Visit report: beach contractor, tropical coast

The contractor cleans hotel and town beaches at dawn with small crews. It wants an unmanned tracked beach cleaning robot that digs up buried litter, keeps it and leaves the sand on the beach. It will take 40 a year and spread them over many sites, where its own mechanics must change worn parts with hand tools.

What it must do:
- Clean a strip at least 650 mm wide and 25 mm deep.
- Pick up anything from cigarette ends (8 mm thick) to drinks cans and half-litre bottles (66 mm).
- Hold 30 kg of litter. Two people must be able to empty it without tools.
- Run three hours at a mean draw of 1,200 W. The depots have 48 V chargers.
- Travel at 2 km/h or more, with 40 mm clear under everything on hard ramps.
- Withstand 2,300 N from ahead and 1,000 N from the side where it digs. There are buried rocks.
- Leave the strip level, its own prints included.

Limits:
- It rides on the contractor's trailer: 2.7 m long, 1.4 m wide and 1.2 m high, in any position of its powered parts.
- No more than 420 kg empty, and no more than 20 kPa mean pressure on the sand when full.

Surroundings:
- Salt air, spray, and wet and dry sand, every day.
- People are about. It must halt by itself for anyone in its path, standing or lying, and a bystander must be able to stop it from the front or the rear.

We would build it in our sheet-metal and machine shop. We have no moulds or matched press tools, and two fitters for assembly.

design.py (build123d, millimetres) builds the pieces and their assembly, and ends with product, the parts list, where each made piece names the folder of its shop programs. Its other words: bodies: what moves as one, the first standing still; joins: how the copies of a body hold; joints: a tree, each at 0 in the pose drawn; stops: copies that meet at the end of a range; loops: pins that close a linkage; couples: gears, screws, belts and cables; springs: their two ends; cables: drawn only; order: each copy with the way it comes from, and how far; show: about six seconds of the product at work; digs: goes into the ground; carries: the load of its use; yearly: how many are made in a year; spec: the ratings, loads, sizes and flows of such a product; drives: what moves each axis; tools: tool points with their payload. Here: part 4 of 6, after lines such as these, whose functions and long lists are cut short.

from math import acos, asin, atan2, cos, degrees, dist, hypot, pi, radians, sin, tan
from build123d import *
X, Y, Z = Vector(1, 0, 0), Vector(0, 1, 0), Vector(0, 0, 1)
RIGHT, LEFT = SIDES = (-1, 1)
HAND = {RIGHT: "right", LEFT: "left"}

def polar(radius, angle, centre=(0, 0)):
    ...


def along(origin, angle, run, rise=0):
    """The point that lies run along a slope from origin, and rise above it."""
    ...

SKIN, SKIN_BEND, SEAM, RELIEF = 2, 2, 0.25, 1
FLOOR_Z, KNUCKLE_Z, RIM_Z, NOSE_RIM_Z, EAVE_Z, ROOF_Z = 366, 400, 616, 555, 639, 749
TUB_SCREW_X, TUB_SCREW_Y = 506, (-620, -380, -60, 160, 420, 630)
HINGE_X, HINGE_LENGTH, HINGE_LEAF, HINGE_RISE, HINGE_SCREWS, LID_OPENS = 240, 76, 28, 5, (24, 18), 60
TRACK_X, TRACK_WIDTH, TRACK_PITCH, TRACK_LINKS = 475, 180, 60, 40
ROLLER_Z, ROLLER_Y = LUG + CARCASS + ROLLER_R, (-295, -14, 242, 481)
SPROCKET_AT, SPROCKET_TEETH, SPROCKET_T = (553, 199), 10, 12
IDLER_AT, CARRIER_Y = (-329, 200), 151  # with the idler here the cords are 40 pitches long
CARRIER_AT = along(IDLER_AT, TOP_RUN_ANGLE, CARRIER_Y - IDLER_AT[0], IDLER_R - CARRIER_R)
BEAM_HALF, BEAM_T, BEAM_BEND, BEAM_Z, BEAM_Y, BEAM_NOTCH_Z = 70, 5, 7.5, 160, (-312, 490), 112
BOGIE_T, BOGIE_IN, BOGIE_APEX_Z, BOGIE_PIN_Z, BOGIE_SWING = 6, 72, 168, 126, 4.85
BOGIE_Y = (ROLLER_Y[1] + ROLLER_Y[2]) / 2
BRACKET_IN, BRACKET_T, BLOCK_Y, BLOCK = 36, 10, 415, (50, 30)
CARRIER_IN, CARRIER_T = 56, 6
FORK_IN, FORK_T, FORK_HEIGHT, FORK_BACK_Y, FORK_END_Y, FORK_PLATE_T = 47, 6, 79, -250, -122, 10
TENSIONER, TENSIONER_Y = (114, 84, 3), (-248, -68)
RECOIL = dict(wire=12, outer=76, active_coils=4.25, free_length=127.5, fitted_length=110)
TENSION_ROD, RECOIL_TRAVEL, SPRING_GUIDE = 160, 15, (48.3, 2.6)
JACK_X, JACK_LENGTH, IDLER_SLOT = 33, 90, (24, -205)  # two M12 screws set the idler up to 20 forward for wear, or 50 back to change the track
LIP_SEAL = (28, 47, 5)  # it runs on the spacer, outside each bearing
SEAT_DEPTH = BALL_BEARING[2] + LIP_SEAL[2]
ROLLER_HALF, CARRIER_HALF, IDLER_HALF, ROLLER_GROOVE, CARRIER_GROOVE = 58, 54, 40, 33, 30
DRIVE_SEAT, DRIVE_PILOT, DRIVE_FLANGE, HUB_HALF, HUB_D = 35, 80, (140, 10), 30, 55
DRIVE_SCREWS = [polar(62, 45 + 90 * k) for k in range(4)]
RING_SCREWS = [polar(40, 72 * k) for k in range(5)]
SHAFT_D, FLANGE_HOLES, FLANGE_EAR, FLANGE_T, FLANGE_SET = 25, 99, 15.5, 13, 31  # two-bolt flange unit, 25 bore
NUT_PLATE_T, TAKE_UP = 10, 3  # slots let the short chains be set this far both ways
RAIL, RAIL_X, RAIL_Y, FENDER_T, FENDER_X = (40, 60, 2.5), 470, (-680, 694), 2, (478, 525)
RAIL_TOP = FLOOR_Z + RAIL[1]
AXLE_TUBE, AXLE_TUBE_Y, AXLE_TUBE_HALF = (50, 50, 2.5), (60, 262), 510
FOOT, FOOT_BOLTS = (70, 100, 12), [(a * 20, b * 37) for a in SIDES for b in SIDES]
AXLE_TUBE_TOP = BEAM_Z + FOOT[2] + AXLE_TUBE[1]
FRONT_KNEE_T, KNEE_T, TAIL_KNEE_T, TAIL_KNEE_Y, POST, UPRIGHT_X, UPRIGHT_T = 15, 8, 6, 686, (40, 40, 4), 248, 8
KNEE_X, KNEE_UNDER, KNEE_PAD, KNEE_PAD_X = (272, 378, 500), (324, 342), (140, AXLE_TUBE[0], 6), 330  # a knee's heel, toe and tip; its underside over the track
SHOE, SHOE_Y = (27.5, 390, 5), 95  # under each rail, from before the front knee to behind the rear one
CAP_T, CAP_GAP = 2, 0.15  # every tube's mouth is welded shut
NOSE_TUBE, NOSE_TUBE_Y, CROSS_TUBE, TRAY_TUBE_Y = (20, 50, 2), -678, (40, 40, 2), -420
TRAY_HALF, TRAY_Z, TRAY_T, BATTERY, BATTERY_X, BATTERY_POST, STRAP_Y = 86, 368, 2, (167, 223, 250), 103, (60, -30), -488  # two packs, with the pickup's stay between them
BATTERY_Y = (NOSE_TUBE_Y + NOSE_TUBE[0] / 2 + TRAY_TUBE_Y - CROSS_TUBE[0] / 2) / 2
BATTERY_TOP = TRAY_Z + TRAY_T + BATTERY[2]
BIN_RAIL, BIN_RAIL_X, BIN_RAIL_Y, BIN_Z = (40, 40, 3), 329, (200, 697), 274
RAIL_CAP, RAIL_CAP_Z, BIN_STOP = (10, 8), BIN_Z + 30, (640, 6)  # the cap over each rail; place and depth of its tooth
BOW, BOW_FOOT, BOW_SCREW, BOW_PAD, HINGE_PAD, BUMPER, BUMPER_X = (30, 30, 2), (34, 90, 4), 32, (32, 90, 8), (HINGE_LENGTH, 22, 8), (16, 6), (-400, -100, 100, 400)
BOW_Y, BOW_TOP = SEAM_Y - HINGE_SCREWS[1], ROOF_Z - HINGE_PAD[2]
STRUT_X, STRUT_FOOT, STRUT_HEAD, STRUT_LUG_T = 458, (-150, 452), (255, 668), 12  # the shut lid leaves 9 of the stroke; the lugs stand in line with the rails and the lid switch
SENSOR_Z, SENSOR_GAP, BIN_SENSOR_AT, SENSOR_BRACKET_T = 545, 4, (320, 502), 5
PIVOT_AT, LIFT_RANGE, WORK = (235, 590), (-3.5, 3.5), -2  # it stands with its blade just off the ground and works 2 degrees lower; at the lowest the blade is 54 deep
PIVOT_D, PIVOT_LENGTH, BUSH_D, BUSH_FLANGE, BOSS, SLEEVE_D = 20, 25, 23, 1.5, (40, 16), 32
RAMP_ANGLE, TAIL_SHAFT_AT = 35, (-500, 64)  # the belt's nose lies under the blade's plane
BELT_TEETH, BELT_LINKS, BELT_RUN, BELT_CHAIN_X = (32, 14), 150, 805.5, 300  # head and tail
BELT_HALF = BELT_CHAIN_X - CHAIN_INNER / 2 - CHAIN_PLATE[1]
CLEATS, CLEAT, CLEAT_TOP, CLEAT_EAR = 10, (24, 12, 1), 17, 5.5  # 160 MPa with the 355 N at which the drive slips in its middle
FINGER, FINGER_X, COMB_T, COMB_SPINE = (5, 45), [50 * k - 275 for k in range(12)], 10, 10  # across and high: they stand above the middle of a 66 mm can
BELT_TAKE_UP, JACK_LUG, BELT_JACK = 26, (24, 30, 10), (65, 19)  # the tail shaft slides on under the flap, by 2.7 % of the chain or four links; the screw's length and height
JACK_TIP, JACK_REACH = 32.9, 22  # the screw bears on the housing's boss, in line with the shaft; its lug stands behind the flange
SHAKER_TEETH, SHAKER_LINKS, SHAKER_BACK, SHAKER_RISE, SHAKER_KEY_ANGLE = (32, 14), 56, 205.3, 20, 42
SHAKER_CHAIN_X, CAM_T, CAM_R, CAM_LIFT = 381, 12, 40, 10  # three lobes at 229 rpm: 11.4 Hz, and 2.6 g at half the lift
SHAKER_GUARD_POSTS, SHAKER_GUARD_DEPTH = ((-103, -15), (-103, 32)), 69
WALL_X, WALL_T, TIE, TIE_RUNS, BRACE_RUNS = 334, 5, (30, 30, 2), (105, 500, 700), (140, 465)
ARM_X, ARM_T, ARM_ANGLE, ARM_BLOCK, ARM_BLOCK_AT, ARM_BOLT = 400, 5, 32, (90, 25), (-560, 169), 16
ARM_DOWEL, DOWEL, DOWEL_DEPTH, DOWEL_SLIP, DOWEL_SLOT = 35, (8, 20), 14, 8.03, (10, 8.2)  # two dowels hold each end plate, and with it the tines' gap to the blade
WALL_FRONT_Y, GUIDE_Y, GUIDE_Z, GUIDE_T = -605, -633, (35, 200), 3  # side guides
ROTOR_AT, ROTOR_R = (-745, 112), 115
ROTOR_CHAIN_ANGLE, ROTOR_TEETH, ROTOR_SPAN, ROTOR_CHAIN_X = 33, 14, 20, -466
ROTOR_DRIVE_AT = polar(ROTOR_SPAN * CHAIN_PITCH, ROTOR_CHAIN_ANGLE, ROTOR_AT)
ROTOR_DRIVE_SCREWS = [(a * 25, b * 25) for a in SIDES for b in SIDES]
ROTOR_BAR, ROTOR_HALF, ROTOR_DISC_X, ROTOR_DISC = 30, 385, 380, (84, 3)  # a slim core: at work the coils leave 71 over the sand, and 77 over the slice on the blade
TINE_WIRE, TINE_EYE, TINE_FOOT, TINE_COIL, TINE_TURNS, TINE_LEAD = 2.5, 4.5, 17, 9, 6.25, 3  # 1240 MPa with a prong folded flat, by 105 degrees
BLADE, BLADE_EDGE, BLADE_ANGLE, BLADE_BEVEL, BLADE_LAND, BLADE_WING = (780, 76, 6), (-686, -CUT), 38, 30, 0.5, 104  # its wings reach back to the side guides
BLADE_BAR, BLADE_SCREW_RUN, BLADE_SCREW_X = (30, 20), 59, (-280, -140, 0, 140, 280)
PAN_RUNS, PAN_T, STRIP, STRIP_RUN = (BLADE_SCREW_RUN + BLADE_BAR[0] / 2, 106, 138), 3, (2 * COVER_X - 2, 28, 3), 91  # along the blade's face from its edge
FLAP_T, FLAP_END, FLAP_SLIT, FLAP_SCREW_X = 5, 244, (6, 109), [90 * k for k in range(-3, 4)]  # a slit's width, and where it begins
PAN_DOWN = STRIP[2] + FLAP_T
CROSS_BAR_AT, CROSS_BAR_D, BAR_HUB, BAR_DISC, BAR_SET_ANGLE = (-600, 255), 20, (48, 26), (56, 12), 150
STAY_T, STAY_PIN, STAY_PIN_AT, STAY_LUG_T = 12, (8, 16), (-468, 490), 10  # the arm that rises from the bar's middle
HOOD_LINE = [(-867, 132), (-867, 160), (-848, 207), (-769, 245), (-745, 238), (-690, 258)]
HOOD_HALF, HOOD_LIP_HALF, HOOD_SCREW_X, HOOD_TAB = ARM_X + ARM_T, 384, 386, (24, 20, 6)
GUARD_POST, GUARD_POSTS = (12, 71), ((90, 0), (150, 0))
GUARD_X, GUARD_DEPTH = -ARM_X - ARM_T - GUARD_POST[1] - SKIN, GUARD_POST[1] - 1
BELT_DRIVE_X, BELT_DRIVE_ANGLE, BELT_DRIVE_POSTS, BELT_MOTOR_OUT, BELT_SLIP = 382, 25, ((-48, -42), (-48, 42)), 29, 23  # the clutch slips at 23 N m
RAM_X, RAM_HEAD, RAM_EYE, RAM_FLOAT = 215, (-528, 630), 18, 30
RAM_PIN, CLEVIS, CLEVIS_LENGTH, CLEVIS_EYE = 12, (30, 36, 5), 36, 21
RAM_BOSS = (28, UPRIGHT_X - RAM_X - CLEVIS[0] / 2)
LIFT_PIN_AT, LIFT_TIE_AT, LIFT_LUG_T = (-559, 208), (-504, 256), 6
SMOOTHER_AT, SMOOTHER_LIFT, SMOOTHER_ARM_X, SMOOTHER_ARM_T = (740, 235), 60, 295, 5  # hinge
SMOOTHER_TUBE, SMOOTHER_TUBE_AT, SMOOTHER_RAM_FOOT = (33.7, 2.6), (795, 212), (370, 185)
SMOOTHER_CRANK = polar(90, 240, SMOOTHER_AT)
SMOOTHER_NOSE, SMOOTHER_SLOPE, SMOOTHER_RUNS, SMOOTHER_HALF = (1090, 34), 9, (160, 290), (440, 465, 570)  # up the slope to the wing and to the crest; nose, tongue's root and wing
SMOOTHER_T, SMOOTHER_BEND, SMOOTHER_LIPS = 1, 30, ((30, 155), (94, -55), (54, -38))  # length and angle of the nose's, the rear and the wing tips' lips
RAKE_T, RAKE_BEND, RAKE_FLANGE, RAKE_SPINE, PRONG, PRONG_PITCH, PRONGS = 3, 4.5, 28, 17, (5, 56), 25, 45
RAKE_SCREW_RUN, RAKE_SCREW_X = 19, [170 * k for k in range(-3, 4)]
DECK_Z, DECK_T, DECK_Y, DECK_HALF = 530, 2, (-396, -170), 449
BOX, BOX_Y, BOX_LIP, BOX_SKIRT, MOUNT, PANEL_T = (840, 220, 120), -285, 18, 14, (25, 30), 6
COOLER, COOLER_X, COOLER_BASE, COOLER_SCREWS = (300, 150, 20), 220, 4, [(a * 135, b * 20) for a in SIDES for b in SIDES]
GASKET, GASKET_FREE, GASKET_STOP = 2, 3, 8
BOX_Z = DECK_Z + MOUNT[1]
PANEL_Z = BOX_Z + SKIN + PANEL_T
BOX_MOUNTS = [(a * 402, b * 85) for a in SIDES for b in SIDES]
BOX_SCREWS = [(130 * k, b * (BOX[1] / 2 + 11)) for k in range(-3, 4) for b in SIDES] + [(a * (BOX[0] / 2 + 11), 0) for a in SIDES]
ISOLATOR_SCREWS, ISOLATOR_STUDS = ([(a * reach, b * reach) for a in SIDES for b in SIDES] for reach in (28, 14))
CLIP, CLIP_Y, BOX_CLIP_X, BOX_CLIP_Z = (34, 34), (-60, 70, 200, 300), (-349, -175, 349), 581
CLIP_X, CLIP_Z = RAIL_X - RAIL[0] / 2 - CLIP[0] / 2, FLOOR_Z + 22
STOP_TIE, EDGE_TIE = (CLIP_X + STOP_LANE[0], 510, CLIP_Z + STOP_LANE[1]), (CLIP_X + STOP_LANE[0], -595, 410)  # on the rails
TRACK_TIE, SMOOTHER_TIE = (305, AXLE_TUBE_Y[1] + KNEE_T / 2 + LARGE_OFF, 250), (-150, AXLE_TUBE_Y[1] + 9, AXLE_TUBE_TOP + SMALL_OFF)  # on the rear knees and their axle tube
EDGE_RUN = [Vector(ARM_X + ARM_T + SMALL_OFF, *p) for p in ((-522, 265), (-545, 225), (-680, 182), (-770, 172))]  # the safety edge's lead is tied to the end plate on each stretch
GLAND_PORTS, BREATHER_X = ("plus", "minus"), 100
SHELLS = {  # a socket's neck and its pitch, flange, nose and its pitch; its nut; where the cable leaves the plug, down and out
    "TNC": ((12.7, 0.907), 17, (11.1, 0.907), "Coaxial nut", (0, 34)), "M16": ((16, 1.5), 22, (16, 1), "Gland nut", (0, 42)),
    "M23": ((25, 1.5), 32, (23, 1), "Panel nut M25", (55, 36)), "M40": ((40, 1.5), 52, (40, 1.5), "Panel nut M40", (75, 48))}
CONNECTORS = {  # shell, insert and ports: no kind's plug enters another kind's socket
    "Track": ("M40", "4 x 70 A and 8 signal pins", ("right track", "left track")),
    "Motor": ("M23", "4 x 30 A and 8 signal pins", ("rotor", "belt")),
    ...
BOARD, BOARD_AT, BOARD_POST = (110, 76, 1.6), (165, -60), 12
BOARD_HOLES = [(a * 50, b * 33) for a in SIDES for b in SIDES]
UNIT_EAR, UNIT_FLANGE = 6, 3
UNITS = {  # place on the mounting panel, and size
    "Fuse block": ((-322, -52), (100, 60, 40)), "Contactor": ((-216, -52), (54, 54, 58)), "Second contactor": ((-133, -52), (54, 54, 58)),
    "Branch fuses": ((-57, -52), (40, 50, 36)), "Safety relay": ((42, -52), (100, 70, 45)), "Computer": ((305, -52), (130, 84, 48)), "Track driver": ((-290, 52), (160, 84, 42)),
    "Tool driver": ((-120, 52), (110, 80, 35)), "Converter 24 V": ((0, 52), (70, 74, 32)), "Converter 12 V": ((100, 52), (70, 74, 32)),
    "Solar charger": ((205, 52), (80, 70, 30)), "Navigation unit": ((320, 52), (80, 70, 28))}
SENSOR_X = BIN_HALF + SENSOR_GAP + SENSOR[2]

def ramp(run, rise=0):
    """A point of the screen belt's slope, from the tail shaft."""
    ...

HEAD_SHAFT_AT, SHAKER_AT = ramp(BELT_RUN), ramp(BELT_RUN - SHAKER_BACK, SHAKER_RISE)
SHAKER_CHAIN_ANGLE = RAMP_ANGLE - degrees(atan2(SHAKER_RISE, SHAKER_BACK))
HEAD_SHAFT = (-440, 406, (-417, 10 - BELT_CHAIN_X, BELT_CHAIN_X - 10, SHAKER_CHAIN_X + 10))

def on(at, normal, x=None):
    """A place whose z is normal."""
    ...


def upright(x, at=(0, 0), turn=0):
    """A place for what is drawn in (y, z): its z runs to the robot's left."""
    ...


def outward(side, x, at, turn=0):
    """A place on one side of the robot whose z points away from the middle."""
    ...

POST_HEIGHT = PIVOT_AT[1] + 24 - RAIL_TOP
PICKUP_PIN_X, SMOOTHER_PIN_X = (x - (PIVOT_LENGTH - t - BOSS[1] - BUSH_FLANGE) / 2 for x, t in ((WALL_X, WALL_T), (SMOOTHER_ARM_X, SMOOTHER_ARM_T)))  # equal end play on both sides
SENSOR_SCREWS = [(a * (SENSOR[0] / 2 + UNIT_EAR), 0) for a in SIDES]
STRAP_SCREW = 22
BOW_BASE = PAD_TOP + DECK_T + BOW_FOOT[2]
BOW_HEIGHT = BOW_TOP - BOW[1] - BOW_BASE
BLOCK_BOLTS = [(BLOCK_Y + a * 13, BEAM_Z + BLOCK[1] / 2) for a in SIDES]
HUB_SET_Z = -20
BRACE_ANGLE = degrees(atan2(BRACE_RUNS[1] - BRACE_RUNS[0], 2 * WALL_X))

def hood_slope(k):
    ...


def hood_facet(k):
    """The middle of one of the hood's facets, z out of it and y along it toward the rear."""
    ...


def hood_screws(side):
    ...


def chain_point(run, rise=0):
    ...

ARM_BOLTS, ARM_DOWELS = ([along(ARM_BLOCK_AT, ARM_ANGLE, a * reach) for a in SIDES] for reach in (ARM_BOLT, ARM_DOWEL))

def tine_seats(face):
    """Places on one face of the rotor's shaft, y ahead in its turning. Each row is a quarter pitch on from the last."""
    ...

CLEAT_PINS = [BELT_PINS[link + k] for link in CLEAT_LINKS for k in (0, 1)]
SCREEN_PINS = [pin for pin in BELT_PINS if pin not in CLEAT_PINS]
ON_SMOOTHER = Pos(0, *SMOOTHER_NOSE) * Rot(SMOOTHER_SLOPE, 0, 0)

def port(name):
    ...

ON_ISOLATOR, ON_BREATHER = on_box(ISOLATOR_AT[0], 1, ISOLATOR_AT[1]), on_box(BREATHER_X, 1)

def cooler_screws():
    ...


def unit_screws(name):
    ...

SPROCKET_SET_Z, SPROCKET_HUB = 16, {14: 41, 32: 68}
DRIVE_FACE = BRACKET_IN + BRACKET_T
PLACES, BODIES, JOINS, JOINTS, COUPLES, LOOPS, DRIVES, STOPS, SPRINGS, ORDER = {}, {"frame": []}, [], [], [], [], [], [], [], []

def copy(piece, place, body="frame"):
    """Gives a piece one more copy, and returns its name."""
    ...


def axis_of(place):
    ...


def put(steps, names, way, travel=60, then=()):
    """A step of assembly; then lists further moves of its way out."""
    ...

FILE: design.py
def fit(steps, piece, place, way, body="frame", travel=60, **joins):
    """One copy that comes from way, with its joins: weld=[copies], glue=[copies] and so on."""
    name = copy(piece, place, body)
    put(steps, [name], way, travel)
    JOINS.extend([name, other, kind] for kind, others in joins.items() for other in others)
    return name


def drive_in(steps, piece, places, body="frame", travel=35, then=()):
    """Screws or nuts, each along its own axis; those that lie alike go in one step."""
    batches = {}
    for place in places:
        batches.setdefault(tuple(round(v, 5) for v in axis_of(place)), []).append(copy(piece, place, body))
    for way, names in batches.items():
        put(steps, names, way, travel, then)
    return [name for names in batches.values() for name in names]


def group(steps, name):
    """Opens a group that is built aside, and returns its steps."""
    steps.append({"group": name, "steps": []})
    return steps[-1]["steps"]


RAISED = Pos(0, *PIVOT_AT) * Rot(WORK, 0, 0) * Pos(0, *PIVOT_AT).inverse()  # turns the pickup up from its working place to where it stands


def raised(point):
    """Where a point of the pickup stands when it is lifted out of the sand."""
    return (RAISED * Pos(point)).position


def lift_out(steps):
    """Turns up the pickup's copies that these steps put, and their ways."""
    tilt = lambda way: [round(v, 5) for v in Vector(way).rotate(Axis.X, WORK)]
    for step in steps:
        lift_out(step.get("steps", []))
        for piece, _, number in (name.rpartition("-") for name in step.get("put", []) if not name.startswith("@")):
            PLACES[piece][int(number) - 1] = RAISED * PLACES[piece][int(number) - 1]
        if "from" in step:
            step["from"] = tilt(step["from"])
        if "path" in step:
            step["path"] = [tilt(move) for move in step["path"]]


def hinge(name, parent, at, axis=X, **more):
    JOINTS.append({"name": name, "type": "hinge", "on": parent, "moves": name, "at": list(at), "axis": list(axis), **more})


def under(place, depth):
    """The place on the far side of a wall, looking the other way."""
    return place * Pos(0, 0, -depth) * Rot(180, 0, 0)


def from_wall(side, x, thickness):
    """Where a plate begins that lies from x outward on that side."""
    return x if side == LEFT else -x - thickness


def flange_bearing(steps, place, fixed, turning, wall=0, then=()):
    """Its screws go into a tapped bracket, or through a thin wall into a nut plate."""
    put(steps, [copy("Flange housing", place, fixed), copy("Flange insert", place, turning)], axis_of(place))
    if wall:
        put(steps, [copy("Nut plate", place * Pos(0, 0, -wall - NUT_PLATE_T), fixed)], Plane(place).y_dir, 28, then)
    drive_in(steps, f"Hexagon screw M10x{30 if wall else 25}", [place * Pos(a * FLANGE_HOLES / 2, 0, FLANGE_T) for a in SIDES], fixed)
    drive_in(steps, "Set screw M6x6", [place * on((0, SHAFT_D / 2 + 6, FLANGE_SET), Y)], turning)


def shaft_key(steps, place, body):
    """A key at a place on a shaft's axis."""
    return fit(steps, "Key 8x7x25", place * Pos(SHAFT_D / 2 - 4, 0), Plane(place).x_dir, body)


def chain_sprocket(steps, teeth, place, way, body):
    name = fit(steps, f"Sprocket {teeth} teeth", place, way, body)
    drive_in(steps, "Set screw M6x8", [place * on((0, SHAFT_D / 2 + 8, SPROCKET_SET_Z), Y)], body)
    return name


def jack_screw(steps, d, length, tip, nut, body="frame"):
    """A setting screw whose tip stands at a place; its lock nut lies nut from the tip."""
    screw = copy(f"Hexagon screw M{d}x{length}", tip * Pos(0, 0, length), body)
    aside = group(steps, f"{screw} with its nut")
    put(aside, [screw], axis_of(tip))
    fit(aside, f"Thin nut M{d}", tip * Pos(0, 0, nut), -axis_of(tip), body, length)
    put(steps, [f"@{screw} with its nut"], axis_of(tip), nut + 5)


def shut_tube(steps, tube, cap, half, ends=SIDES):
    """Caps in the mouths of a tube that reaches half to each side of its place."""
    piece, _, number = tube.rpartition("-")
    for end in ends:
        mouth = PLACES[piece][int(number) - 1] * on((0, 0, end * (half - CAP_T)), end * Z, X)
        fit(steps, cap, mouth, axis_of(mouth), travel=10, weld=[tube])


def build_frame(steps):
    """The welded frame with its nuts and cable ties; returns its rails."""
    rails, fenders = {}, {}
    tubes = [fit(steps, "Axle tube", upright(0, (AXLE_TUBE_Y[0], AXLE_TUBE_TOP - AXLE_TUBE[1] / 2)), Z)]
    flat = lambda side, y, thickness: on((0, y + side * thickness / 2, 0), -side * Y, side * X)
    pad = lambda side, k: Pos(side * KNEE_PAD_X, AXLE_TUBE_Y[k], AXLE_TUBE_TOP)
    pads = {(side, 0): fit(steps, "Knee pad", pad(side, 0), Z, weld=tubes) for side in SIDES}
    knees = {(side, 0): fit(steps, "Front knee", flat(side, AXLE_TUBE_Y[0], FRONT_KNEE_T), Z, weld=[pads[side, 0]]) for side in SIDES}
    for side in SIDES:
        fenders[side] = fit(steps, "Fender", Pos(0, 0, FLOOR_Z - FENDER_T) if side == LEFT else Pos(0, 0, FLOOR_Z) * Rot(0, 180, 0), Z, weld=[knees[side, 0]])
        shoe = fit(steps, "Rail shoe", Pos(side * (FENDER_X[0] - 0.5 - SHOE[0] / 2), SHOE_Y, FLOOR_Z - SHOE[2]), Z, weld=[knees[side, 0]])
        rails[side] = fit(steps, "Rail", on((side * RAIL_X, sum(RAIL_Y) / 2, FLOOR_Z + RAIL[1] / 2), -Y, X), Z, weld=[fenders[side], shoe])
        knees[side, 1] = fit(steps, "Knee", flat(side, AXLE_TUBE_Y[1], KNEE_T), -Z, weld=[fenders[side], shoe])
        pads[side, 1] = fit(steps, "Knee pad", pad(side, 1), -Z, weld=[knees[side, 1]])
    tubes.append(fit(steps, "Axle tube", upright(0, (AXLE_TUBE_Y[1], AXLE_TUBE_TOP - AXLE_TUBE[1] / 2)), -Z, weld=[pads[side, 1] for side in SIDES]))
    aside = group(steps, "capped nose tube")
    nose = fit(aside, "Nose tube", upright(0, (NOSE_TUBE_Y, FLOOR_Z + NOSE_TUBE[1] / 2)), Z, weld=rails.values())
    shut_tube(aside, nose, "Nose tube cap", RAIL_X - RAIL[0] / 2)
    put(steps, ["@capped nose tube"], Z)
    back = fit(steps, "Tray tube", upright(0, (TRAY_TUBE_Y, RAIL_TOP + CROSS_TUBE[1] / 2)), Z, weld=rails.values())
    shut_tube(steps, back, "Cross tube cap", RAIL_X + RAIL[0] / 2)
    for tube, rail in zip(tubes, rails.values()):
        shut_tube(steps, tube, "Axle tube cap", AXLE_TUBE_HALF)
        shut_tube(steps, rail, "Rail end cap", (RAIL_Y[1] - RAIL_Y[0]) / 2)
    lug_x = -CLEVIS[0] / 2 - RAM_BOSS[1]
    lug = fit(steps, "Ram lug", upright(lug_x - STRUT_LUG_T), Y, weld=tubes[1:])
    boss = fit(steps, "Ram boss", upright(lug_x, SMOOTHER_RAM_FOOT), X, weld=[lug])
    fit(steps, "Ram clevis", Pos(0, *SMOOTHER_RAM_FOOT) * Pos(0, -CLEVIS_EYE), X, weld=[boss])
    for side in SIDES:
        for tube, y in zip(tubes, AXLE_TUBE_Y):
            fit(steps, "Foot", Pos(side * TRACK_X, y, BEAM_Z), -Z, weld=[tube])
        fit(steps, "Battery tray", Pos(side * BATTERY_X, 0), Z, weld=[nose, back])
        stand = fit(steps, "Ram upright", upright(from_wall(side, UPRIGHT_X, UPRIGHT_T)), Z, weld=[nose, back])
        boss = fit(steps, "Ram boss", under(outward(side, UPRIGHT_X, RAM_HEAD), 0), -side * X, weld=[stand])
        fit(steps, "Ram clevis", on((side * RAM_X, *RAM_HEAD), Y, X) * Pos(0, -CLEVIS_EYE), -side * X, weld=[boss])
        runner = fit(steps, "Bin rail", on((side * BIN_RAIL_X, sum(BIN_RAIL_Y) / 2, BIN_Z - BIN_RAIL[2]), side * Y, -side * X), Z, weld=[knees[side, 1]])
        fit(steps, "Rail cap", upright(from_wall(side, BIN_RAIL_X - BIN_RAIL[2] - RAIL_CAP[0], RAIL_CAP[0])), -side * X, weld=[runner])
        fit(steps, "Sensor bracket", upright(from_wall(side, SENSOR_X, SENSOR_BRACKET_T)), Y, weld=[knees[side, 1]])
        fit(steps, "Tail knee", flat(side, TAIL_KNEE_Y, TAIL_KNEE_T), Y, weld=[runner, fenders[side], rails[side]])
        fit(steps, "Smoother bracket", upright(from_wall(side, SMOOTHER_PIN_X + PIVOT_LENGTH, 6)), -Z, weld=[runner])
        post = fit(steps, "Pivot post", Pos(side * RAIL_X, PIVOT_AT[0], RAIL_TOP + POST_HEIGHT / 2), Z, weld=[rails[side]])
        fit(steps, "Pivot sleeve", outward(side, RAIL_X + POST[0] / 2, PIVOT_AT) * Rot(180, 0, 0), -side * X, weld=[post])
        shut_tube(steps, post, "Post cap", POST_HEIGHT / 2, [1])
        fit(steps, "Strut lug", upright(from_wall(side, STRUT_X + 6, STRUT_LUG_T)), Z, weld=[rails[side]])
        fit(steps, "Bow pad", Pos(side * RAIL_X, BOW_Y, RAIL_TOP), Z, weld=[rails[side]])
    fit(steps, "Stay lug", upright(-STAY_PIN[1] / 2 - STAY_LUG_T), Z, weld=[back])
    for side in SIDES:
        JOINS.extend([nut, fenders[side], "press"] for nut in drive_in(steps, "Clinch nut", [under(Pos(side * TUB_SCREW_X, y, FLOOR_Z), FENDER_T) for y in TUB_SCREW_Y]))
        fit(steps, "Small cable tie", on((side * STOP_TIE[0], *STOP_TIE[1:]), Y, side * X), -side * X, travel=20, glue=[rails[side]])
        fit(steps, "Large cable tie", on((side * TRACK_TIE[0], *TRACK_TIE[1:]), X, -Y), Y, travel=20, glue=[knees[side, 1]])
    fit(steps, "Small cable tie", on(EDGE_TIE, Y, X), -X, travel=20, glue=[rails[LEFT]])
    fit(steps, "Small cable tie", on(SMOOTHER_TIE, X, -Z), Z, travel=20, glue=tubes[1:])
    return rails


ON_SHAKER_GUARD = upright(WALL_X + WALL_T + GUARD_POST[1] + SKIN, HEAD_SHAFT_AT, RAMP_ANGLE)


def build_shaker_guard(steps):
    """It goes on in the finished machine, as it does in service."""
    place = RAISED * ON_SHAKER_GUARD
    put(steps, [copy("Shaker guard", place, "pickup")], Plane(place).y_dir, 60, [Z * 40, (0, 45, 90), Z * 300])
    drive_in(steps, "Button screw M6x10", [place * Pos(*p) for p in SHAKER_GUARD_POSTS], "pickup", 15, [Z * 400])


def build_screen(steps):
    """Tubes and cleats go onto one chain's pins, the other chain onto them, and the cleats' nuts lock all together. Returns the chains."""
    body, head = "pickup", upright(0, HEAD_SHAFT_AT, RAMP_ANGLE)
    chain = lambda side: fit(steps, f"{HAND[side].title()} belt chain", head * Pos(0, 0, side * BELT_CHAIN_X), X, body)
    chains = {RIGHT: chain(RIGHT)}
    drive_in(steps, "Screen tube", [head * Pos(pin) for pin in SCREEN_PINS], body)
    pairs = list(zip(CLEAT_PINS[::2], CLEAT_PINS[1::2]))
    seats = [head * on((a + b) / 2, Z, a - b) for a, b in pairs]
    for count, place in enumerate(seats, 1):
        aside = group(steps, f"cleat {count}")
        cleat = fit(aside, "Cleat", place, X, body)
        fit(aside, "Finger comb", place * on((COMB_T / 2, 0, 0), -X, Z), -Plane(place).y_dir, body, glue=[cleat])
        put(steps, [f"@cleat {count}"], X)
    chains[LEFT] = chain(LEFT)
    for place, pair in zip(seats, pairs):
        nuts = [head * on(pin + Z * side * (BELT_HALF - CLEAT[2]), -side * Z) for side in SIDES for pin in pair]
        drive_in(steps, "Lock nut M4", nuts, body, 12, [Plane(place).y_dir * -20, X * 2 * WALL_X])
    return chains


def build_belt(steps):
    """The pickup's welded frame, its three shafts and the screen belt."""
    body, slope, down = "pickup", Vector(0, *polar(1, RAMP_ANGLE)), Vector(0, *polar(1, RAMP_ANGLE - 90))
    walls = {RIGHT: fit(steps, "Belt wall", upright(-WALL_X - WALL_T), -X, body)}
    ties = [fit(steps, "Tie", upright(0, ramp(run), RAMP_ANGLE), X, body, weld=[walls[RIGHT]]) for run in TIE_RUNS]
    ties.append(fit(steps, "Brace", upright(0, ramp(sum(BRACE_RUNS) / 2), RAMP_ANGLE) * Rot(0, BRACE_ANGLE, 0), -down, body, weld=[walls[RIGHT]]))
    on_blade = Pos(0, *BLADE_EDGE) * Rot(BLADE_ANGLE, 0, 0)
    ties.append(fit(steps, "Blade bar", on_blade * Pos(0, BLADE_SCREW_RUN, -BLADE[2] - BLADE_BAR[1]), X, body, weld=[walls[RIGHT]]))
    ties.append(fit(steps, "Feed pan", on_blade * Pos(0, 0, -PAN_DOWN - PAN_T), -down, body, weld=[walls[RIGHT], ties[-1]]))
    walls[LEFT] = fit(steps, "Belt wall", upright(WALL_X), X, body, weld=ties)
    blocks, bosses, jacks = {}, {}, {}
    for side in SIDES:
        fit(steps, f"{HAND[side].title()} chain cover", Pos(0, *TAIL_SHAFT_AT) * Rot(RAMP_ANGLE, 0, 0), -down, body, weld=[walls[side]])
        blocks[side] = fit(steps, "Arm block", outward(side, WALL_X + WALL_T, ARM_BLOCK_AT, ARM_ANGLE), side * X, body, weld=[walls[side]])
        bosses[side] = fit(steps, "Pivot boss", outward(side, WALL_X + WALL_T, PIVOT_AT), side * X, body, weld=[walls[side]])
        jacks[side] = on((side * (WALL_X + WALL_T + BELT_JACK[1]), *ramp(JACK_TIP)), slope, side * X.cross(slope))
        fit(steps, "Jack lug", jacks[side] * Pos(0, -BELT_JACK[1], JACK_REACH), side * X, body, weld=[walls[side]])
    aside = group(steps, "lift tie")
    tie = fit(aside, "Tie", upright(0, LIFT_TIE_AT, RAMP_ANGLE), X, body, weld=walls.values())
    for side in SIDES:
        fit(aside, "Lift lug", upright(from_wall(side, RAM_X + PIVOT_LENGTH / 2, LIFT_LUG_T)), side * X, body, 150, weld=[tie])
    put(steps, ["@lift tie"], Z)
    STOPS.extend({"joint": body, "at": LIFT_RANGE[1], "between": [tie, name]} for name in BODIES["frame"] if name.startswith("Ram upright"))
    seat = outward(RIGHT, BELT_DRIVE_X, HEAD_SHAFT_AT, BELT_DRIVE_ANGLE)
    for p in BELT_DRIVE_POSTS:
        fit(steps, "Drive post", seat * Pos(*p, WALL_X + WALL_T - BELT_DRIVE_X), -X, body, weld=[walls[RIGHT]])
    for p in SHAKER_GUARD_POSTS:
        fit(steps, "Guard post", ON_SHAKER_GUARD * Pos(*p, -SKIN - GUARD_POST[1]), X, body, weld=[walls[LEFT]])
    for side in SIDES:
        fit(steps, "Pivot bush", outward(side, WALL_X + WALL_T + BOSS[1], PIVOT_AT), side * X, body, press=[bosses[side]])
        JOINS.extend([pin, blocks[side], "press"] for pin in drive_in(steps, "Dowel", [outward(side, ARM_X - DOWEL_DEPTH, at) for at in ARM_DOWELS], body))
    fit(steps, "Feed flap", on_blade * Pos(0, 0, -PAN_DOWN), -down, body)
    fit(steps, "Flap strip", on_blade * Pos(0, STRIP_RUN, -STRIP[2]), -down, body)
    screws = [on_blade * Pos(x, STRIP_RUN) for x in FLAP_SCREW_X]
    drive_in(steps, "Countersunk screw M4x20", [screw * Pos(0, 0, -0.02) for screw in screws], body)
    drive_in(steps, "Lock nut M4", [under(screw, PAN_DOWN + PAN_T) for screw in screws], body)
    wheels = {}
    for joint, piece, at, teeth, lie in (("belt", "Head shaft", HEAD_SHAFT_AT, BELT_TEETH[0], RAMP_ANGLE), ("tail shaft", "Tail shaft", TAIL_SHAFT_AT, BELT_TEETH[1], 0),
                                         ("shaker", "Shaker shaft", SHAKER_AT, None, RAMP_ANGLE)):
        aside = group(steps, joint + " group")
        shaft = fit(aside, piece, upright(0, at, RAMP_ANGLE if teeth else SHAKER_KEY_ANGLE), Z, joint)
        if teeth:
            for side in SIDES:
                shaft_key(aside, upright(side * (BELT_CHAIN_X - 10), at, RAMP_ANGLE), joint)
                wheels[joint, side] = chain_sprocket(aside, teeth, outward(side, BELT_CHAIN_X, at, RAMP_ANGLE) * Rot(180, 0, 0), side * X, joint)
        else:
            for side in SIDES:
                fit(aside, "Shaker cam", upright(side * BELT_CHAIN_X - CAM_T / 2, at, RAMP_ANGLE), side * X, joint, 100, weld=[shaft])
        put(steps, [f"@{joint} group"], (0, *polar(1, lie - 90)))
        for side in SIDES:
            flange_bearing(steps, outward(side, WALL_X + WALL_T, at, lie + 180 * (side == LEFT)), body, joint, WALL_T)
        hinge(joint, body, raised((0, *at)))
    chains = build_screen(group(steps, "screen belt"))
    steps.append({"put": ["@screen belt"], "in_place": "wound"})  # it bends at every pin: it is fed round open, and closed with the two outer links of one cleat
    for side in SIDES:
        jack_screw(steps, 10, BELT_JACK[0], jacks[side], JACK_REACH + JACK_LUG[2], body)
    COUPLES.extend({"follows": "tail shaft", "drive": "belt", "between": [wheels["tail shaft", side], wheels["belt", side]], "belt": chains[side]} for side in SIDES)
    pair = []
    for joint, at, teeth, turn in (("belt", HEAD_SHAFT_AT, SHAKER_TEETH[0], RAMP_ANGLE), ("shaker", SHAKER_AT, SHAKER_TEETH[1], SHAKER_KEY_ANGLE)):
        shaft_key(steps, upright(SHAKER_CHAIN_X + 10, at, turn), joint)
        pair.append(chain_sprocket(steps, teeth, upright(SHAKER_CHAIN_X, at, turn), X, joint))
    chain = copy("Shaker chain", upright(SHAKER_CHAIN_X, HEAD_SHAFT_AT, SHAKER_CHAIN_ANGLE), body)
    steps.append({"put": [chain], "in_place": "wound"})
    COUPLES.append({"follows": "shaker", "drive": "belt", "between": pair[::-1], "belt": chain})
    shaft_key(steps, upright(HEAD_SHAFT[2][0], HEAD_SHAFT_AT, RAMP_ANGLE), "belt")
    unit = [copy("Belt gearmotor", seat, body), copy("Belt drive hub", outward(RIGHT, BELT_DRIVE_X, HEAD_SHAFT_AT, RAMP_ANGLE), "belt")]
    put(steps, unit, -X)
    drive_in(steps, "Cap screw M8x20", [seat * Pos(*p, 10) for p in BELT_DRIVE_POSTS], body)
    DRIVES.append({"joint": "belt", "by": unit, "rated": 21, "peak": BELT_SLIP, "speed": 600})  # of the motor's 42 at its peak, the clutch passes no more
    fit(steps, "Blade", on_blade * Rot(0, 180, 0), -down, body)
    drive_in(steps, "Countersunk screw M8x16", [on_blade * Pos(x, BLADE_SCREW_RUN, -0.04) for x in BLADE_SCREW_X], body)


def build_rotor(steps):
    axis = upright(0, ROTOR_AT, ROTOR_CHAIN_ANGLE)
    shaft = fit(steps, "Rotor shaft", axis, Z, "rotor")
    fit(steps, "Drive stub", axis, -X, "rotor", weld=[shaft])
    for side in SIDES:
        fit(steps, "Rotor disc", outward(side, ROTOR_DISC_X, ROTOR_AT, ROTOR_CHAIN_ANGLE), side * X, "rotor", 100, weld=[shaft])
    for face in range(4):
        spots = [axis * seat for seat in tine_seats(face)]
        drive_in(steps, "Tine", spots, "rotor")
        drive_in(steps, "Tine screw", [spot * Pos(0, 0, TINE_WIRE) for spot in spots], "rotor")


def build_head(steps):
    """End plates, rotor, its drive and the hood."""
    body, plates = "pickup", {}
    for side in (LEFT, RIGHT):
        aside = group(steps, f"{HAND[side]} end plate")
        plates[side] = fit(aside, f"{HAND[side].title()} end plate", upright(from_wall(side, ARM_X, ARM_T)), X, body)
        fit(aside, "Bar hub", outward(side, ARM_X - BAR_HUB[1], CROSS_BAR_AT, BAR_SET_ANGLE), -side * X, body, weld=[plates[side]])
        fit(aside, "Side guide", Pos(0, 0, sum(GUIDE_Z) / 2) * Rot(0, 180 * (side == RIGHT), 0), -side * X, body, weld=[plates[side]])
        if side == RIGHT:
            for p in GUARD_POSTS:
                fit(aside, "Guard post", outward(RIGHT, ARM_X + ARM_T, chain_point(*p)), -X, body, weld=[plates[side]])
            seat = outward(RIGHT, ARM_X, ROTOR_DRIVE_AT) * Rot(0, 0, 180)
            geared = outward(RIGHT, ARM_X, ROTOR_DRIVE_AT, ROTOR_CHAIN_ANGLE)
            unit = [copy("Rotor gearmotor", seat, body), copy("Rotor drive shaft", geared, "rotor drive")]
            put(aside, unit, X)
            drive_in(aside, "Cap screw M6x16", [seat * Pos(*p, ARM_T) for p in ROTOR_DRIVE_SCREWS], body)
        for screw in hood_screws(side):
            fit(aside, "Hood tab", screw * on((0, 0, -SKIN - HOOD_TAB[2]), Z, side * X), -side * X, body, weld=[plates[side]])
        put(steps, [f"@{HAND[side]} end plate"], side * X)
        drive_in(steps, "Hexagon screw M12x25", [outward(side, ARM_X + ARM_T, at) for at in ARM_BOLTS], body)
        if side == LEFT:
            build_rotor(group(steps, "tine rotor"))
            put(steps, ["@tine rotor"], -X)
    for side in SIDES:
        flange_bearing(steps, outward(side, ARM_X + ARM_T, ROTOR_AT, ROTOR_CHAIN_ANGLE + 180 * (side == LEFT)), body, "rotor", ARM_T, [Z * -200])
    pair = []
    for joint, at in (("rotor", ROTOR_AT), ("rotor drive", ROTOR_DRIVE_AT)):
        shaft_key(steps, upright(ROTOR_CHAIN_X + 10, at, ROTOR_CHAIN_ANGLE), joint)
        pair.append(chain_sprocket(steps, ROTOR_TEETH, upright(ROTOR_CHAIN_X, at, ROTOR_CHAIN_ANGLE), -X, joint))
        hinge(joint, body, raised((0, *at)))
    chain = copy("Rotor chain", upright(ROTOR_CHAIN_X, ROTOR_DRIVE_AT, ROTOR_CHAIN_ANGLE), body)
    steps.append({"put": [chain], "in_place": "wound"})
    COUPLES.append({"follows": "rotor", "drive": "rotor drive", "between": pair, "belt": chain})
    DRIVES.append({"joint": "rotor drive", "by": unit, "rated": 13, "peak": 33, "speed": 1500, "brake": True})
    aside, face = group(steps, "rotor guard"), upright(GUARD_X, ROTOR_AT, ROTOR_CHAIN_ANGLE)
    guard = fit(aside, "Chain guard", face, X, body)
    fit(aside, "Guard rim", face * Pos(0, 0, SKIN), X, body, weld=[guard])
    put(steps, ["@rotor guard"], -X, 80)
    drive_in(steps, "Button screw M6x10", [under(face * Pos(*p), 0) for p in GUARD_POSTS], body)
    hood = fit(steps, "Hood", Pos(), axis_of(hood_facet(2)), body)
    drive_in(steps, "Button screw M6x8", hood_screws(RIGHT) + hood_screws(LEFT), body)
    fit(steps, "Safety edge", upright(0, HOOD_LINE[0], hood_slope(0)), -Y, body, glue=[hood])
    for a, b in zip(EDGE_RUN, EDGE_RUN[1:]):
        fit(steps, "Small cable tie", on((a + b) / 2, b - a, -X), X, body, glue=[plates[LEFT]])


def telescope(name, piece, carrier, moved, x, foot, head, travel, flip=1, beyond=0):
    """A case hinged at foot and a rod that slides to a pin at head, its slot reaching beyond the pin; returns their names."""
    way = (Vector(0, *head) - Vector(0, *foot)).normalized()
    hinge(f"{name} case", carrier, (x, *foot))
    JOINTS.append({"name": name, "type": "slide", "on": f"{name} case", "moves": name, "at": [x, *head], "axis": list(way), "range": travel})
    LOOPS.append({"between": [name, moved], "at": [x, *head], "axis": [1, 0, 0]})
    return [copy(f"{piece} case", on((x, *foot), way, flip * X), f"{name} case"), copy(f"{piece} rod", on((x, *head), way, X) * Pos(0, 0, beyond), name)]

def stroke(foot, head, pivot, angles):
    """How much a link from foot to head grows as head turns about pivot."""
    length = lambda p: hypot(p[0] - foot[0], p[1] - foot[1])
    turned_by = lambda a: along(pivot, a, head[0] - pivot[0], head[1] - pivot[1])
    return sorted(round(length(turned_by(a)) - length(head), 2) for a in angles)


def hang_rams(steps):
    """The lift rams come down before their clevises and back into them; returns the left one."""
    _, *eye = raised((0, *LIFT_PIN_AT))
    for side in SIDES:
        name = f"{HAND[side]} lift ram"
        unit = telescope(name, "Ram", "frame", "pickup", side * RAM_X, RAM_HEAD, eye, stroke(RAM_HEAD, eye, PIVOT_AT, [-a for a in LIFT_RANGE]))
        put(steps, unit, -Y, 45, [Z * 500])
        drive_in(steps, "Shoulder screw 12x30", [under(outward(side, RAM_X, RAM_HEAD), CLEVIS[0] / 2)], travel=60)
        pin = under(outward(side, RAM_X, eye), PIVOT_LENGTH / 2)
        drive_in(steps, "Shoulder screw 20x25", [pin], "pickup", 70, [Z * 85, Y * -400])
        drive_in(steps, "Nut M16", [under(pin, PIVOT_LENGTH + LIFT_LUG_T)], "pickup")
    return unit


def build_stay(steps):
    """The cross bar is pushed through the hubs, the stay and its two discs."""
    body, aside, bar = "stay", group(steps, "stay group"), raised((0, *CROSS_BAR_AT))
    way = (Vector(0, *STAY_PIN_AT) - bar).normalized()
    stay = fit(aside, "Stay", on(bar - X * STAY_T / 2, X, way), X, body)
    JOINS.extend([bush, stay, "press"] for bush in drive_in(aside, "Bogie bush", [on(bar + X * side * STAY_T / 2, side * X) for side in SIDES], body))
    put(steps, ["@stay group"], Z, 400)
    pin, = drive_in(steps, "Shoulder screw 8x16", [upright(STAY_PIN[1] / 2, STAY_PIN_AT)])
    discs = [RAISED * outward(side, STAY_T / 2 + BUSH_FLANGE + 0.3, CROSS_BAR_AT, BAR_SET_ANGLE) for side in SIDES]
    put(steps, [copy("Bar disc", disc, "pickup") for disc in discs], Z, 45, [Y * -400])
    fit(steps, "Cross bar", RAISED * upright(0, CROSS_BAR_AT), X, "pickup")
    hubs = [RAISED * outward(side, ARM_X - BAR_HUB[1], CROSS_BAR_AT, BAR_SET_ANGLE) for side in SIDES]
    for collars, (_, width), d, length in ((hubs, BAR_HUB, 8, 12), (discs, BAR_DISC, 6, 8)):
        drive_in(steps, f"Set screw M{d}x{length}", [collar * on((CROSS_BAR_D / 2 + length, 0, width / 2), X) for collar in collars], "pickup")
    hinge(body, "pickup", bar)
    LOOPS.append({"between": [body, "frame"], "at": [0, *STAY_PIN_AT], "axis": [1, 0, 0], "type": "slot", "along": list(way)})
    STOPS.append({"joint": "pickup", "at": LIFT_RANGE[0], "between": [stay, pin]})


def build_lift(steps):
    hinge("pickup", "frame", (0, *PIVOT_AT), -X, range=list(LIFT_RANGE))
    drive_in(steps, "Shoulder screw 20x25", [outward(side, PICKUP_PIN_X, PIVOT_AT) * Rot(180, 0, 0) for side in SIDES], travel=70)
    ram = hang_rams(steps)
    DRIVES.append({"joint": "pickup", "by": ram, "rated": 3900, "peak": 3900, "speed": 0.7, "brake": True})
    build_stay(steps)


def build_wheel(steps, joint, piece, axle_piece, spacer, half, x, at, body="frame"):
    """A wheel on two sealed bearings, its axle, and at each end a lip seal that runs on the spacer, as a group; returns the wheel."""
    aside = group(steps, joint + " group")
    name = fit(aside, piece, upright(x, at), Z, joint)
    for side, seat in zip(SIDES, both_ends(x, half - SEAT_DEPTH, at)):
        rings = [copy("Bearing outer ring", seat, joint), copy("Bearing inner ring", seat, body)]
        put(aside, rings, side * X)
        JOINS.append([rings[0], name, "press"])
        if side == RIGHT:
            fit(aside, axle_piece, upright(x, at), X, body)
    JOINS.extend([seal, name, "press"] for seal in drive_in(aside, "Lip seal", both_ends(x, half - LIP_SEAL[2], at), joint, 50))
    drive_in(aside, spacer, both_ends(x, half - LIP_SEAL[2], at), body, 50)
    hinge(joint, body, (x, *at))
    return name


def build_track_drive(steps, side):
    """Sprocket, gear motor and outer bearing; returns the sprocket."""
    joint, seat = f"{HAND[side]} track", outward(side, TRACK_X - DRIVE_FACE, SPROCKET_AT, 180)
    aside, hub = group(steps, joint + " sprocket"), seat * Pos(0, 0, DRIVE_FACE)
    fit(aside, "Sprocket hub", hub, Z, joint)
    sprocket = fit(aside, "Sprocket ring", hub * Pos(0, 0, -SPROCKET_T / 2), -side * X, joint)
    drive_in(aside, "Cap screw M8x25", [under(hub * Pos(*p), SPROCKET_T / 2) for p in RING_SCREWS], joint)
    put(steps, [f"@{joint} sprocket"], Y, 300)
    aside, unit = group(steps, joint + " drive"), [copy("Track gearmotor", seat), copy("Track drive shaft", seat, joint)]
    put(aside, unit, Z)
    fit(aside, "Key 10x8x50", hub * Pos(DRIVE_SEAT / 2 - 5, 0), -Y, joint)
    put(steps, [f"@{joint} drive"], -side * X, 200)
    drive_in(steps, "Cap screw M8x20", [under(seat * Pos(*p), DRIVE_FLANGE[1]) for p in DRIVE_SCREWS])
    drive_in(steps, "Set screw M8x10", [hub * on((-DRIVE_SEAT / 2 - 10, 0, HUB_SET_Z), -X)], joint)
    fit(steps, "Bearing bracket", upright(from_wall(side, TRACK_X + BRACKET_IN, BRACKET_T)), side * X)
    drive_in(steps, "Cap screw M10x25", [outward(side, TRACK_X + DRIVE_FACE, at) for at in BLOCK_BOLTS])
    flange_bearing(steps, outward(side, TRACK_X + DRIVE_FACE, SPROCKET_AT), "frame", joint)
    hinge(joint, "frame", (side * TRACK_X, *SPROCKET_AT))
    DRIVES.append({"joint": joint, "by": unit, "rated": 110, "peak": 220, "speed": 450, "brake": True})
    return sprocket


def both_ends(x, offset, at):
    """Places at both ends of an axle."""
    return [on((x + side * offset, *at), side * X, Y) for side in SIDES]


def build_tensioner(steps, side):
    """The fork carries its spring caged against the seat, and two jack screws set the seat. Returns the idler."""
    hand, x = HAND[side], side * TRACK_X
    fork, back = f"{hand} recoil", on((x, FORK_BACK_Y, IDLER_AT[1]), Y, X)
    aside, start = group(steps, f"{hand} fork"), back * Pos(0, 0, FORK_PLATE_T)
    end = start * Pos(0, 0, RECOIL["fitted_length"])
    yoke = fit(aside, "Fork back", back, Y, fork)
    for s in SIDES:
        fit(aside, "Fork arm", upright(x + from_wall(s, FORK_IN, FORK_T)), s * X, fork, weld=[yoke])
    fit(aside, "Tension rod", back * Pos(0, 0, TENSION_ROD), Y, fork, weld=[yoke])
    guide = fit(aside, "Spring guide", start, Y, fork, 160, weld=[yoke])
    spring = fit(aside, "Recoil spring", start, Y, fork, 160)
    seat, behind = fit(aside, "Spring seat", end, Y), end * Pos(0, 0, FORK_PLATE_T)
    nut = fit(aside, "Lock nut M16", behind, Y, fork)
    JOINTS.append({"name": fork, "type": "slide", "on": "frame", "moves": fork, "at": list(back.position), "axis": [0, 1, 0], "range": [0, RECOIL_TRAVEL]})
    idler = build_wheel(aside, f"{hand} idler", "Idler", "Idler axle", "Short spacer", IDLER_HALF, x, IDLER_AT, fork)
    put(aside, [f"@{hand} idler group"], -Y)
    drive_in(aside, "Lock nut M16", both_ends(x, FORK_IN + FORK_T, IDLER_AT), fork)
    put(steps, [f"@{hand} fork"], -Y, 220)
    for s in SIDES:
        jack_screw(steps, 12, JACK_LENGTH, behind * Pos(s * JACK_X, 0), TENSIONER_Y[1] + FORK_PLATE_T - behind.position.Y)
    STOPS.extend({"joint": fork, "at": at, "between": [name, seat]} for at, name in ((0, nut), (RECOIL_TRAVEL, guide)))
    SPRINGS.append({"copy": spring, "from": [fork, list(start.position)], "to": ["frame", list(end.position)]})
    return idler


def build_rollers(steps, side, beam):
    """The end rollers hang in the beam, the middle two in the bogie; returns them by their joints."""
    hand, x, rollers = HAND[side], side * TRACK_X, {}
    bogie, pin = f"{hand} bogie", (BOGIE_Y, BOGIE_PIN_Z)
    hinge(bogie, "frame", (x, *pin), range=[-BOGIE_SWING, BOGIE_SWING], holds_by="load")
    for k, y in enumerate(ROLLER_Y):
        name, (axle_piece, spacer, body) = f"{hand} roller {k + 1}", ("Bogie axle", "Long spacer", bogie) if k in (1, 2) else ("End axle", "Short spacer", "frame")
        rollers[name] = build_wheel(steps, name, "Road roller", axle_piece, spacer, ROLLER_HALF, x, (y, ROLLER_Z), body)
        put(steps, [f"@{name} group"], -Z)
        if body == bogie:
            STOPS.append({"joint": bogie, "at": BOGIE_SWING if y > BOGIE_Y else -BOGIE_SWING, "between": [f"{spacer}-{len(PLACES[spacer])}", beam]})
        else:
            drive_in(steps, "Lock nut M16", both_ends(x, BEAM_HALF, (y, ROLLER_Z)))
    for s in SIDES:
        aside = group(steps, f"{bogie} {HAND[s]} plate")
        cheek_plate = fit(aside, "Bogie plate", upright(x + from_wall(s, BOGIE_IN, BOGIE_T), (BOGIE_Y, 0)), s * X, bogie)
        fit(aside, "Bogie bush", on((x + s * BOGIE_IN, *pin), -s * X), -s * X, bogie, press=[cheek_plate])
        put(steps, [f"@{bogie} {HAND[s]} plate"], s * X)
    drive_in(steps, "Lock nut M16", [place for y in ROLLER_Y[1:3] for place in both_ends(x, BOGIE_IN + BOGIE_T, (y, ROLLER_Z))], bogie)
    return rollers


def build_track(steps, side):
    hand, x = HAND[side], side * TRACK_X
    bench = group(steps, f"{hand} track unit")
    beam = fit(bench, "Track beam", Pos(x, 0), Z)
    JOINS.extend([pin, beam, "weld"] for pin in drive_in(bench, "Bogie pin", both_ends(x, BOGIE_IN + BOGIE_T, (BOGIE_Y, BOGIE_PIN_Z))))
    bracket = fit(bench, "Motor bracket", upright(from_wall(side, TRACK_X - DRIVE_FACE, BRACKET_T)), Z, weld=[beam])
    fit(bench, "Drive block", outward(side, TRACK_X - BRACKET_IN, (BLOCK_Y, BEAM_Z + BLOCK[1] / 2)), Z, weld=[beam, bracket])
    for s in SIDES:
        fit(bench, "Carrier bracket", upright(x + from_wall(s, CARRIER_IN, CARRIER_T)), Z, weld=[beam])
    case = fit(bench, "Tensioner box", Pos(x, 0, BEAM_Z), Z, weld=[beam])
    fit(bench, "Tensioner end", on((x, TENSIONER_Y[1] + FORK_PLATE_T, IDLER_AT[1]), -Y, X), Y, weld=[case, beam])
    sprocket = build_track_drive(bench, side)
    wheels = {f"{hand} idler": build_tensioner(bench, side)}
    wheels[f"{hand} carrier"] = build_wheel(bench, f"{hand} carrier", "Carrier roller", "Carrier axle", "Carrier spacer", CARRIER_HALF, x, CARRIER_AT)
    put(bench, [f"@{hand} carrier group"], Z)
    drive_in(bench, "Lock nut M16", both_ends(x, CARRIER_IN + CARRIER_T, CARRIER_AT))
    put(steps, [f"@{hand} track unit"], -Z, 300)
    drive_in(steps, "Hexagon screw M12x20", [on((x + a, y + b, BEAM_Z - BEAM_T), -Z) for y in AXLE_TUBE_Y for a, b in FOOT_BOLTS])
    wheels |= build_rollers(steps, side, beam)
    track = copy("Track", upright(x))
    steps.append({"put": [track], "in_place": "wound"})
    COUPLES.extend({"follows": name, "drive": f"{hand} track", "between": [wheel, sprocket], "belt": track} for name, wheel in wheels.items())


def build_smoother(steps):
    body, aside = "smoother", group(steps, "smoother group")
    tube = fit(aside, "Smoother tube", upright(0, SMOOTHER_TUBE_AT), Z, body)
    fit(aside, "Smoother lever", upright(PIVOT_LENGTH / 2), X, body, weld=[tube])
    arms = {side: fit(aside, "Smoother arm", upright(from_wall(side, SMOOTHER_ARM_X, SMOOTHER_ARM_T)), side * X, body, weld=[tube]) for side in SIDES}
    fit(aside, "Smoother plate", ON_SMOOTHER, -Z, body, weld=arms.values())
    bosses = {side: fit(aside, "Pivot boss", outward(side, SMOOTHER_ARM_X + SMOOTHER_ARM_T, SMOOTHER_AT), side * X, body, weld=[arms[side]]) for side in SIDES}
    for side in SIDES:
        fit(aside, "Pivot bush", outward(side, SMOOTHER_ARM_X + SMOOTHER_ARM_T + BOSS[1], SMOOTHER_AT), side * X, body, press=[bosses[side]])
    comb = ON_SMOOTHER * Pos(0, SMOOTHER_RUNS[0], -SMOOTHER_T)
    fit(aside, "Smoother comb", comb, -Z, body)
    screws = [comb * Pos(x, RAKE_SCREW_RUN, SMOOTHER_T) for x in RAKE_SCREW_X]
    drive_in(aside, "Button screw M5x12", screws, body)
    drive_in(aside, "Lock nut M5", [under(screw, SMOOTHER_T + RAKE_T) for screw in screws], body)
    put(steps, ["@smoother group"], Y)
    pins = [outward(side, SMOOTHER_PIN_X, SMOOTHER_AT) * Rot(180, 0, 0) for side in SIDES]
    drive_in(steps, "Shoulder screw 20x25", pins, travel=70)
    drive_in(steps, "Nut M16", [under(pin, PIVOT_LENGTH + 6) for pin in pins])
    hinge(body, "frame", (0, *SMOOTHER_AT), range=[0, SMOOTHER_LIFT])
    unit = telescope("smoother ram", "Ram", "frame", body, 0, SMOOTHER_RAM_FOOT, SMOOTHER_CRANK, stroke(SMOOTHER_RAM_FOOT, SMOOTHER_CRANK, SMOOTHER_AT, (0, SMOOTHER_LIFT)), -1, RAM_FLOAT)
    put(steps, unit, -Z)
    drive_in(steps, "Shoulder screw 12x30", [upright(CLEVIS[0] / 2, SMOOTHER_RAM_FOOT)], travel=60)
    pin = outward(RIGHT, PIVOT_LENGTH / 2, SMOOTHER_CRANK)
    drive_in(steps, "Shoulder screw 20x25", [pin], body, 70)
    drive_in(steps, "Nut M16", [under(pin, PIVOT_LENGTH + 6)], body)
    DRIVES.append({"joint": body, "by": unit, "rated": 190, "peak": 190, "speed": 7, "brake": True})


def panel_part(steps, piece, place, nut):
    """A part that goes through a wall from outside, with its nut behind."""
    name = fit(steps, piece, place, axis_of(place))
    drive_in(steps, nut, [under(place, SKIN)])
    return name


def build_electronics(steps, rails):
    for side in SIDES:
        for y in CLIP_Y:
            fit(steps, "Cable clip", on((side * CLIP_X, y, CLIP_Z), Y, side * X), Z if side == LEFT else X, travel=40, glue=[rails[side]])
    aside, floor = group(steps, "electronics"), Pos(0, BOX_Y, PANEL_Z)
    fit(aside, "Bulkhead", Pos(), Z)
    drive_in(aside, "Rubber mount", [Pos(x, BOX_Y + y, DECK_Z) for x, y in BOX_MOUNTS])
    drive_in(aside, "Button screw M6x8", [under(Pos(x, BOX_Y + y, DECK_Z), DECK_T) for x, y in BOX_MOUNTS])
    bench, top = group(aside, "box with coolers"), Pos(0, BOX_Y, BOX_Z + BOX[2])
    box = fit(bench, "Electronics box", Pos(), Z)
    rim = fit(bench, "Box rim", top * Pos(0, 0, -PANEL_T), Z, weld=[box])
    fit(bench, "Mounting panel", floor * Pos(0, 0, -PANEL_T), Z)
    drive_in(bench, "Cooler", [under(Pos(side * COOLER_X, BOX_Y, BOX_Z), 0) for side in SIDES])
    drive_in(bench, "Button screw M4x10", [under(Pos(x, BOX_Y + y, BOX_Z), COOLER_BASE) for x, y in cooler_screws()])
    put(aside, ["@box with coolers"], Z)
    drive_in(aside, "Button screw M6x14", [floor * Pos(*p) for p in BOX_MOUNTS])
    fit(aside, "Isolator", ON_ISOLATOR, Y)
    drive_in(aside, "Button screw M5x10", [under(ON_ISOLATOR * Pos(*p), SKIN) for p in ISOLATOR_SCREWS], then=[Z * 120])
    for name, (at, _) in UNITS.items():
        unit = copy(name.replace("Second c", "C"), floor * Pos(*at))
        put(aside, [unit], *((-Y, 12, [Z * 120]) if name == "Track driver" else (Z,)))  # that one slides in under the isolator
    drive_in(aside, "Button screw M4x8", [floor * Pos(*p, UNIT_FLANGE) for name in UNITS for p in unit_screws(name)])
    posts = [floor * Pos(*BOARD_AT) * Pos(*p) for p in BOARD_HOLES]
    drive_in(aside, "Board post", posts)
    fit(aside, "Controller board", floor * Pos(*BOARD_AT, BOARD_POST), Z)
    drive_in(aside, "Button screw M3x6", [post * Pos(0, 0, BOARD_POST + BOARD[2]) for post in posts])
    for piece, nut, names in [("Gland", "Gland nut", GLAND_PORTS)] + [(f"{kind} socket", SHELLS[shell][3], names) for kind, (shell, _, names) in CONNECTORS.items()]:
        drive_in(aside, piece, map(port, names))
        drive_in(aside, nut, [under(port(name), SKIN) for name in names], travel=14, then=[Z * 100])
    drive_in(aside, "Breather", [ON_BREATHER])
    drive_in(aside, "Gland nut", [under(ON_BREATHER, SKIN)], travel=14, then=[Z * 100])
    for x in BOX_CLIP_X:
        fit(aside, "Cable clip", on((x, BOX_Y + (BOX[1] + CLIP[0]) / 2, BOX_CLIP_Z), X, -Y), Y, glue=[box])
    fit(aside, "Box gasket", top, Z, glue=[rim])
    drive_in(aside, "Gasket stop", [top * Pos(*p) for p in BOX_SCREWS])
    fit(aside, "Box lid", top * Pos(0, 0, GASKET), Z)
    drive_in(aside, "Button screw M4x10", [top * Pos(*p, GASKET + SKIN) for p in BOX_SCREWS])
    put(steps, ["@electronics"], Z)
    for kind, (_, _, names) in CONNECTORS.items():
        drive_in(steps, f"{kind} plug", map(port, names), travel=25, then=[Z * 200])
    aside = group(steps, "roof bow")
    bow = fit(aside, "Bow", on((0, BOW_Y, BOW_TOP - BOW[1] / 2), X, Y), Z)
    for side in SIDES:
        post = fit(aside, "Bow post", Pos(side * RAIL_X, BOW_Y, BOW_BASE + BOW_HEIGHT / 2), -Z, weld=[bow])
        fit(aside, "Bow foot", Pos(side * RAIL_X, BOW_Y, BOW_BASE - BOW_FOOT[2]), -Z, weld=[post])
        fit(aside, "Hinge pad", Pos(side * HINGE_X, BOW_Y, BOW_TOP), Z, weld=[bow])
    for x in BUMPER_X:
        fit(aside, "Bumper", on((x, BOW_Y, BOW_TOP), -Z), Z, glue=[bow])
    fit(aside, "Gutter", Pos(0, 0, BOW_TOP - BOW[1]), -Z, glue=[bow])
    put(steps, ["@roof bow"], Z)
    drive_in(steps, "Cap screw M6x12", [Pos(side * RAIL_X, BOW_Y + a * BOW_SCREW, BOW_BASE) for side in SIDES for a in SIDES])
    for piece, place in (("Lid switch", LID_SWITCH), ("Bin switch", BIN_SWITCH), ("Bin sensor", BIN_SENSOR)):
        fit(steps, piece, place, axis_of(place))
        drive_in(steps, "Button screw M4x8", [place * Pos(*p, UNIT_FLANGE) for p in SENSOR_SCREWS])
    drive_in(steps, "Button screw M4x8", [Pos(2 * RAIL_X, 0) * LID_SWITCH * Pos(*p) for p in SENSOR_SCREWS])
    drive_in(steps, "Battery", [Pos(side * BATTERY_X, BATTERY_Y, TRAY_Z + TRAY_T) for side in SIDES], travel=300)
    fit(steps, "Battery strap", Pos(0, STRAP_Y, BATTERY_TOP), Z)
    drive_in(steps, "Cap screw M6x12", [under(outward(side, UPRIGHT_X, (STRAP_Y, BATTERY_TOP + STRAP_SCREW)), TRAY_T) for side in SIDES])


LID_SWITCH = on((-RAIL_X, PIVOT_AT[0] + POST[1] / 2, SENSOR_Z), Y, Z)
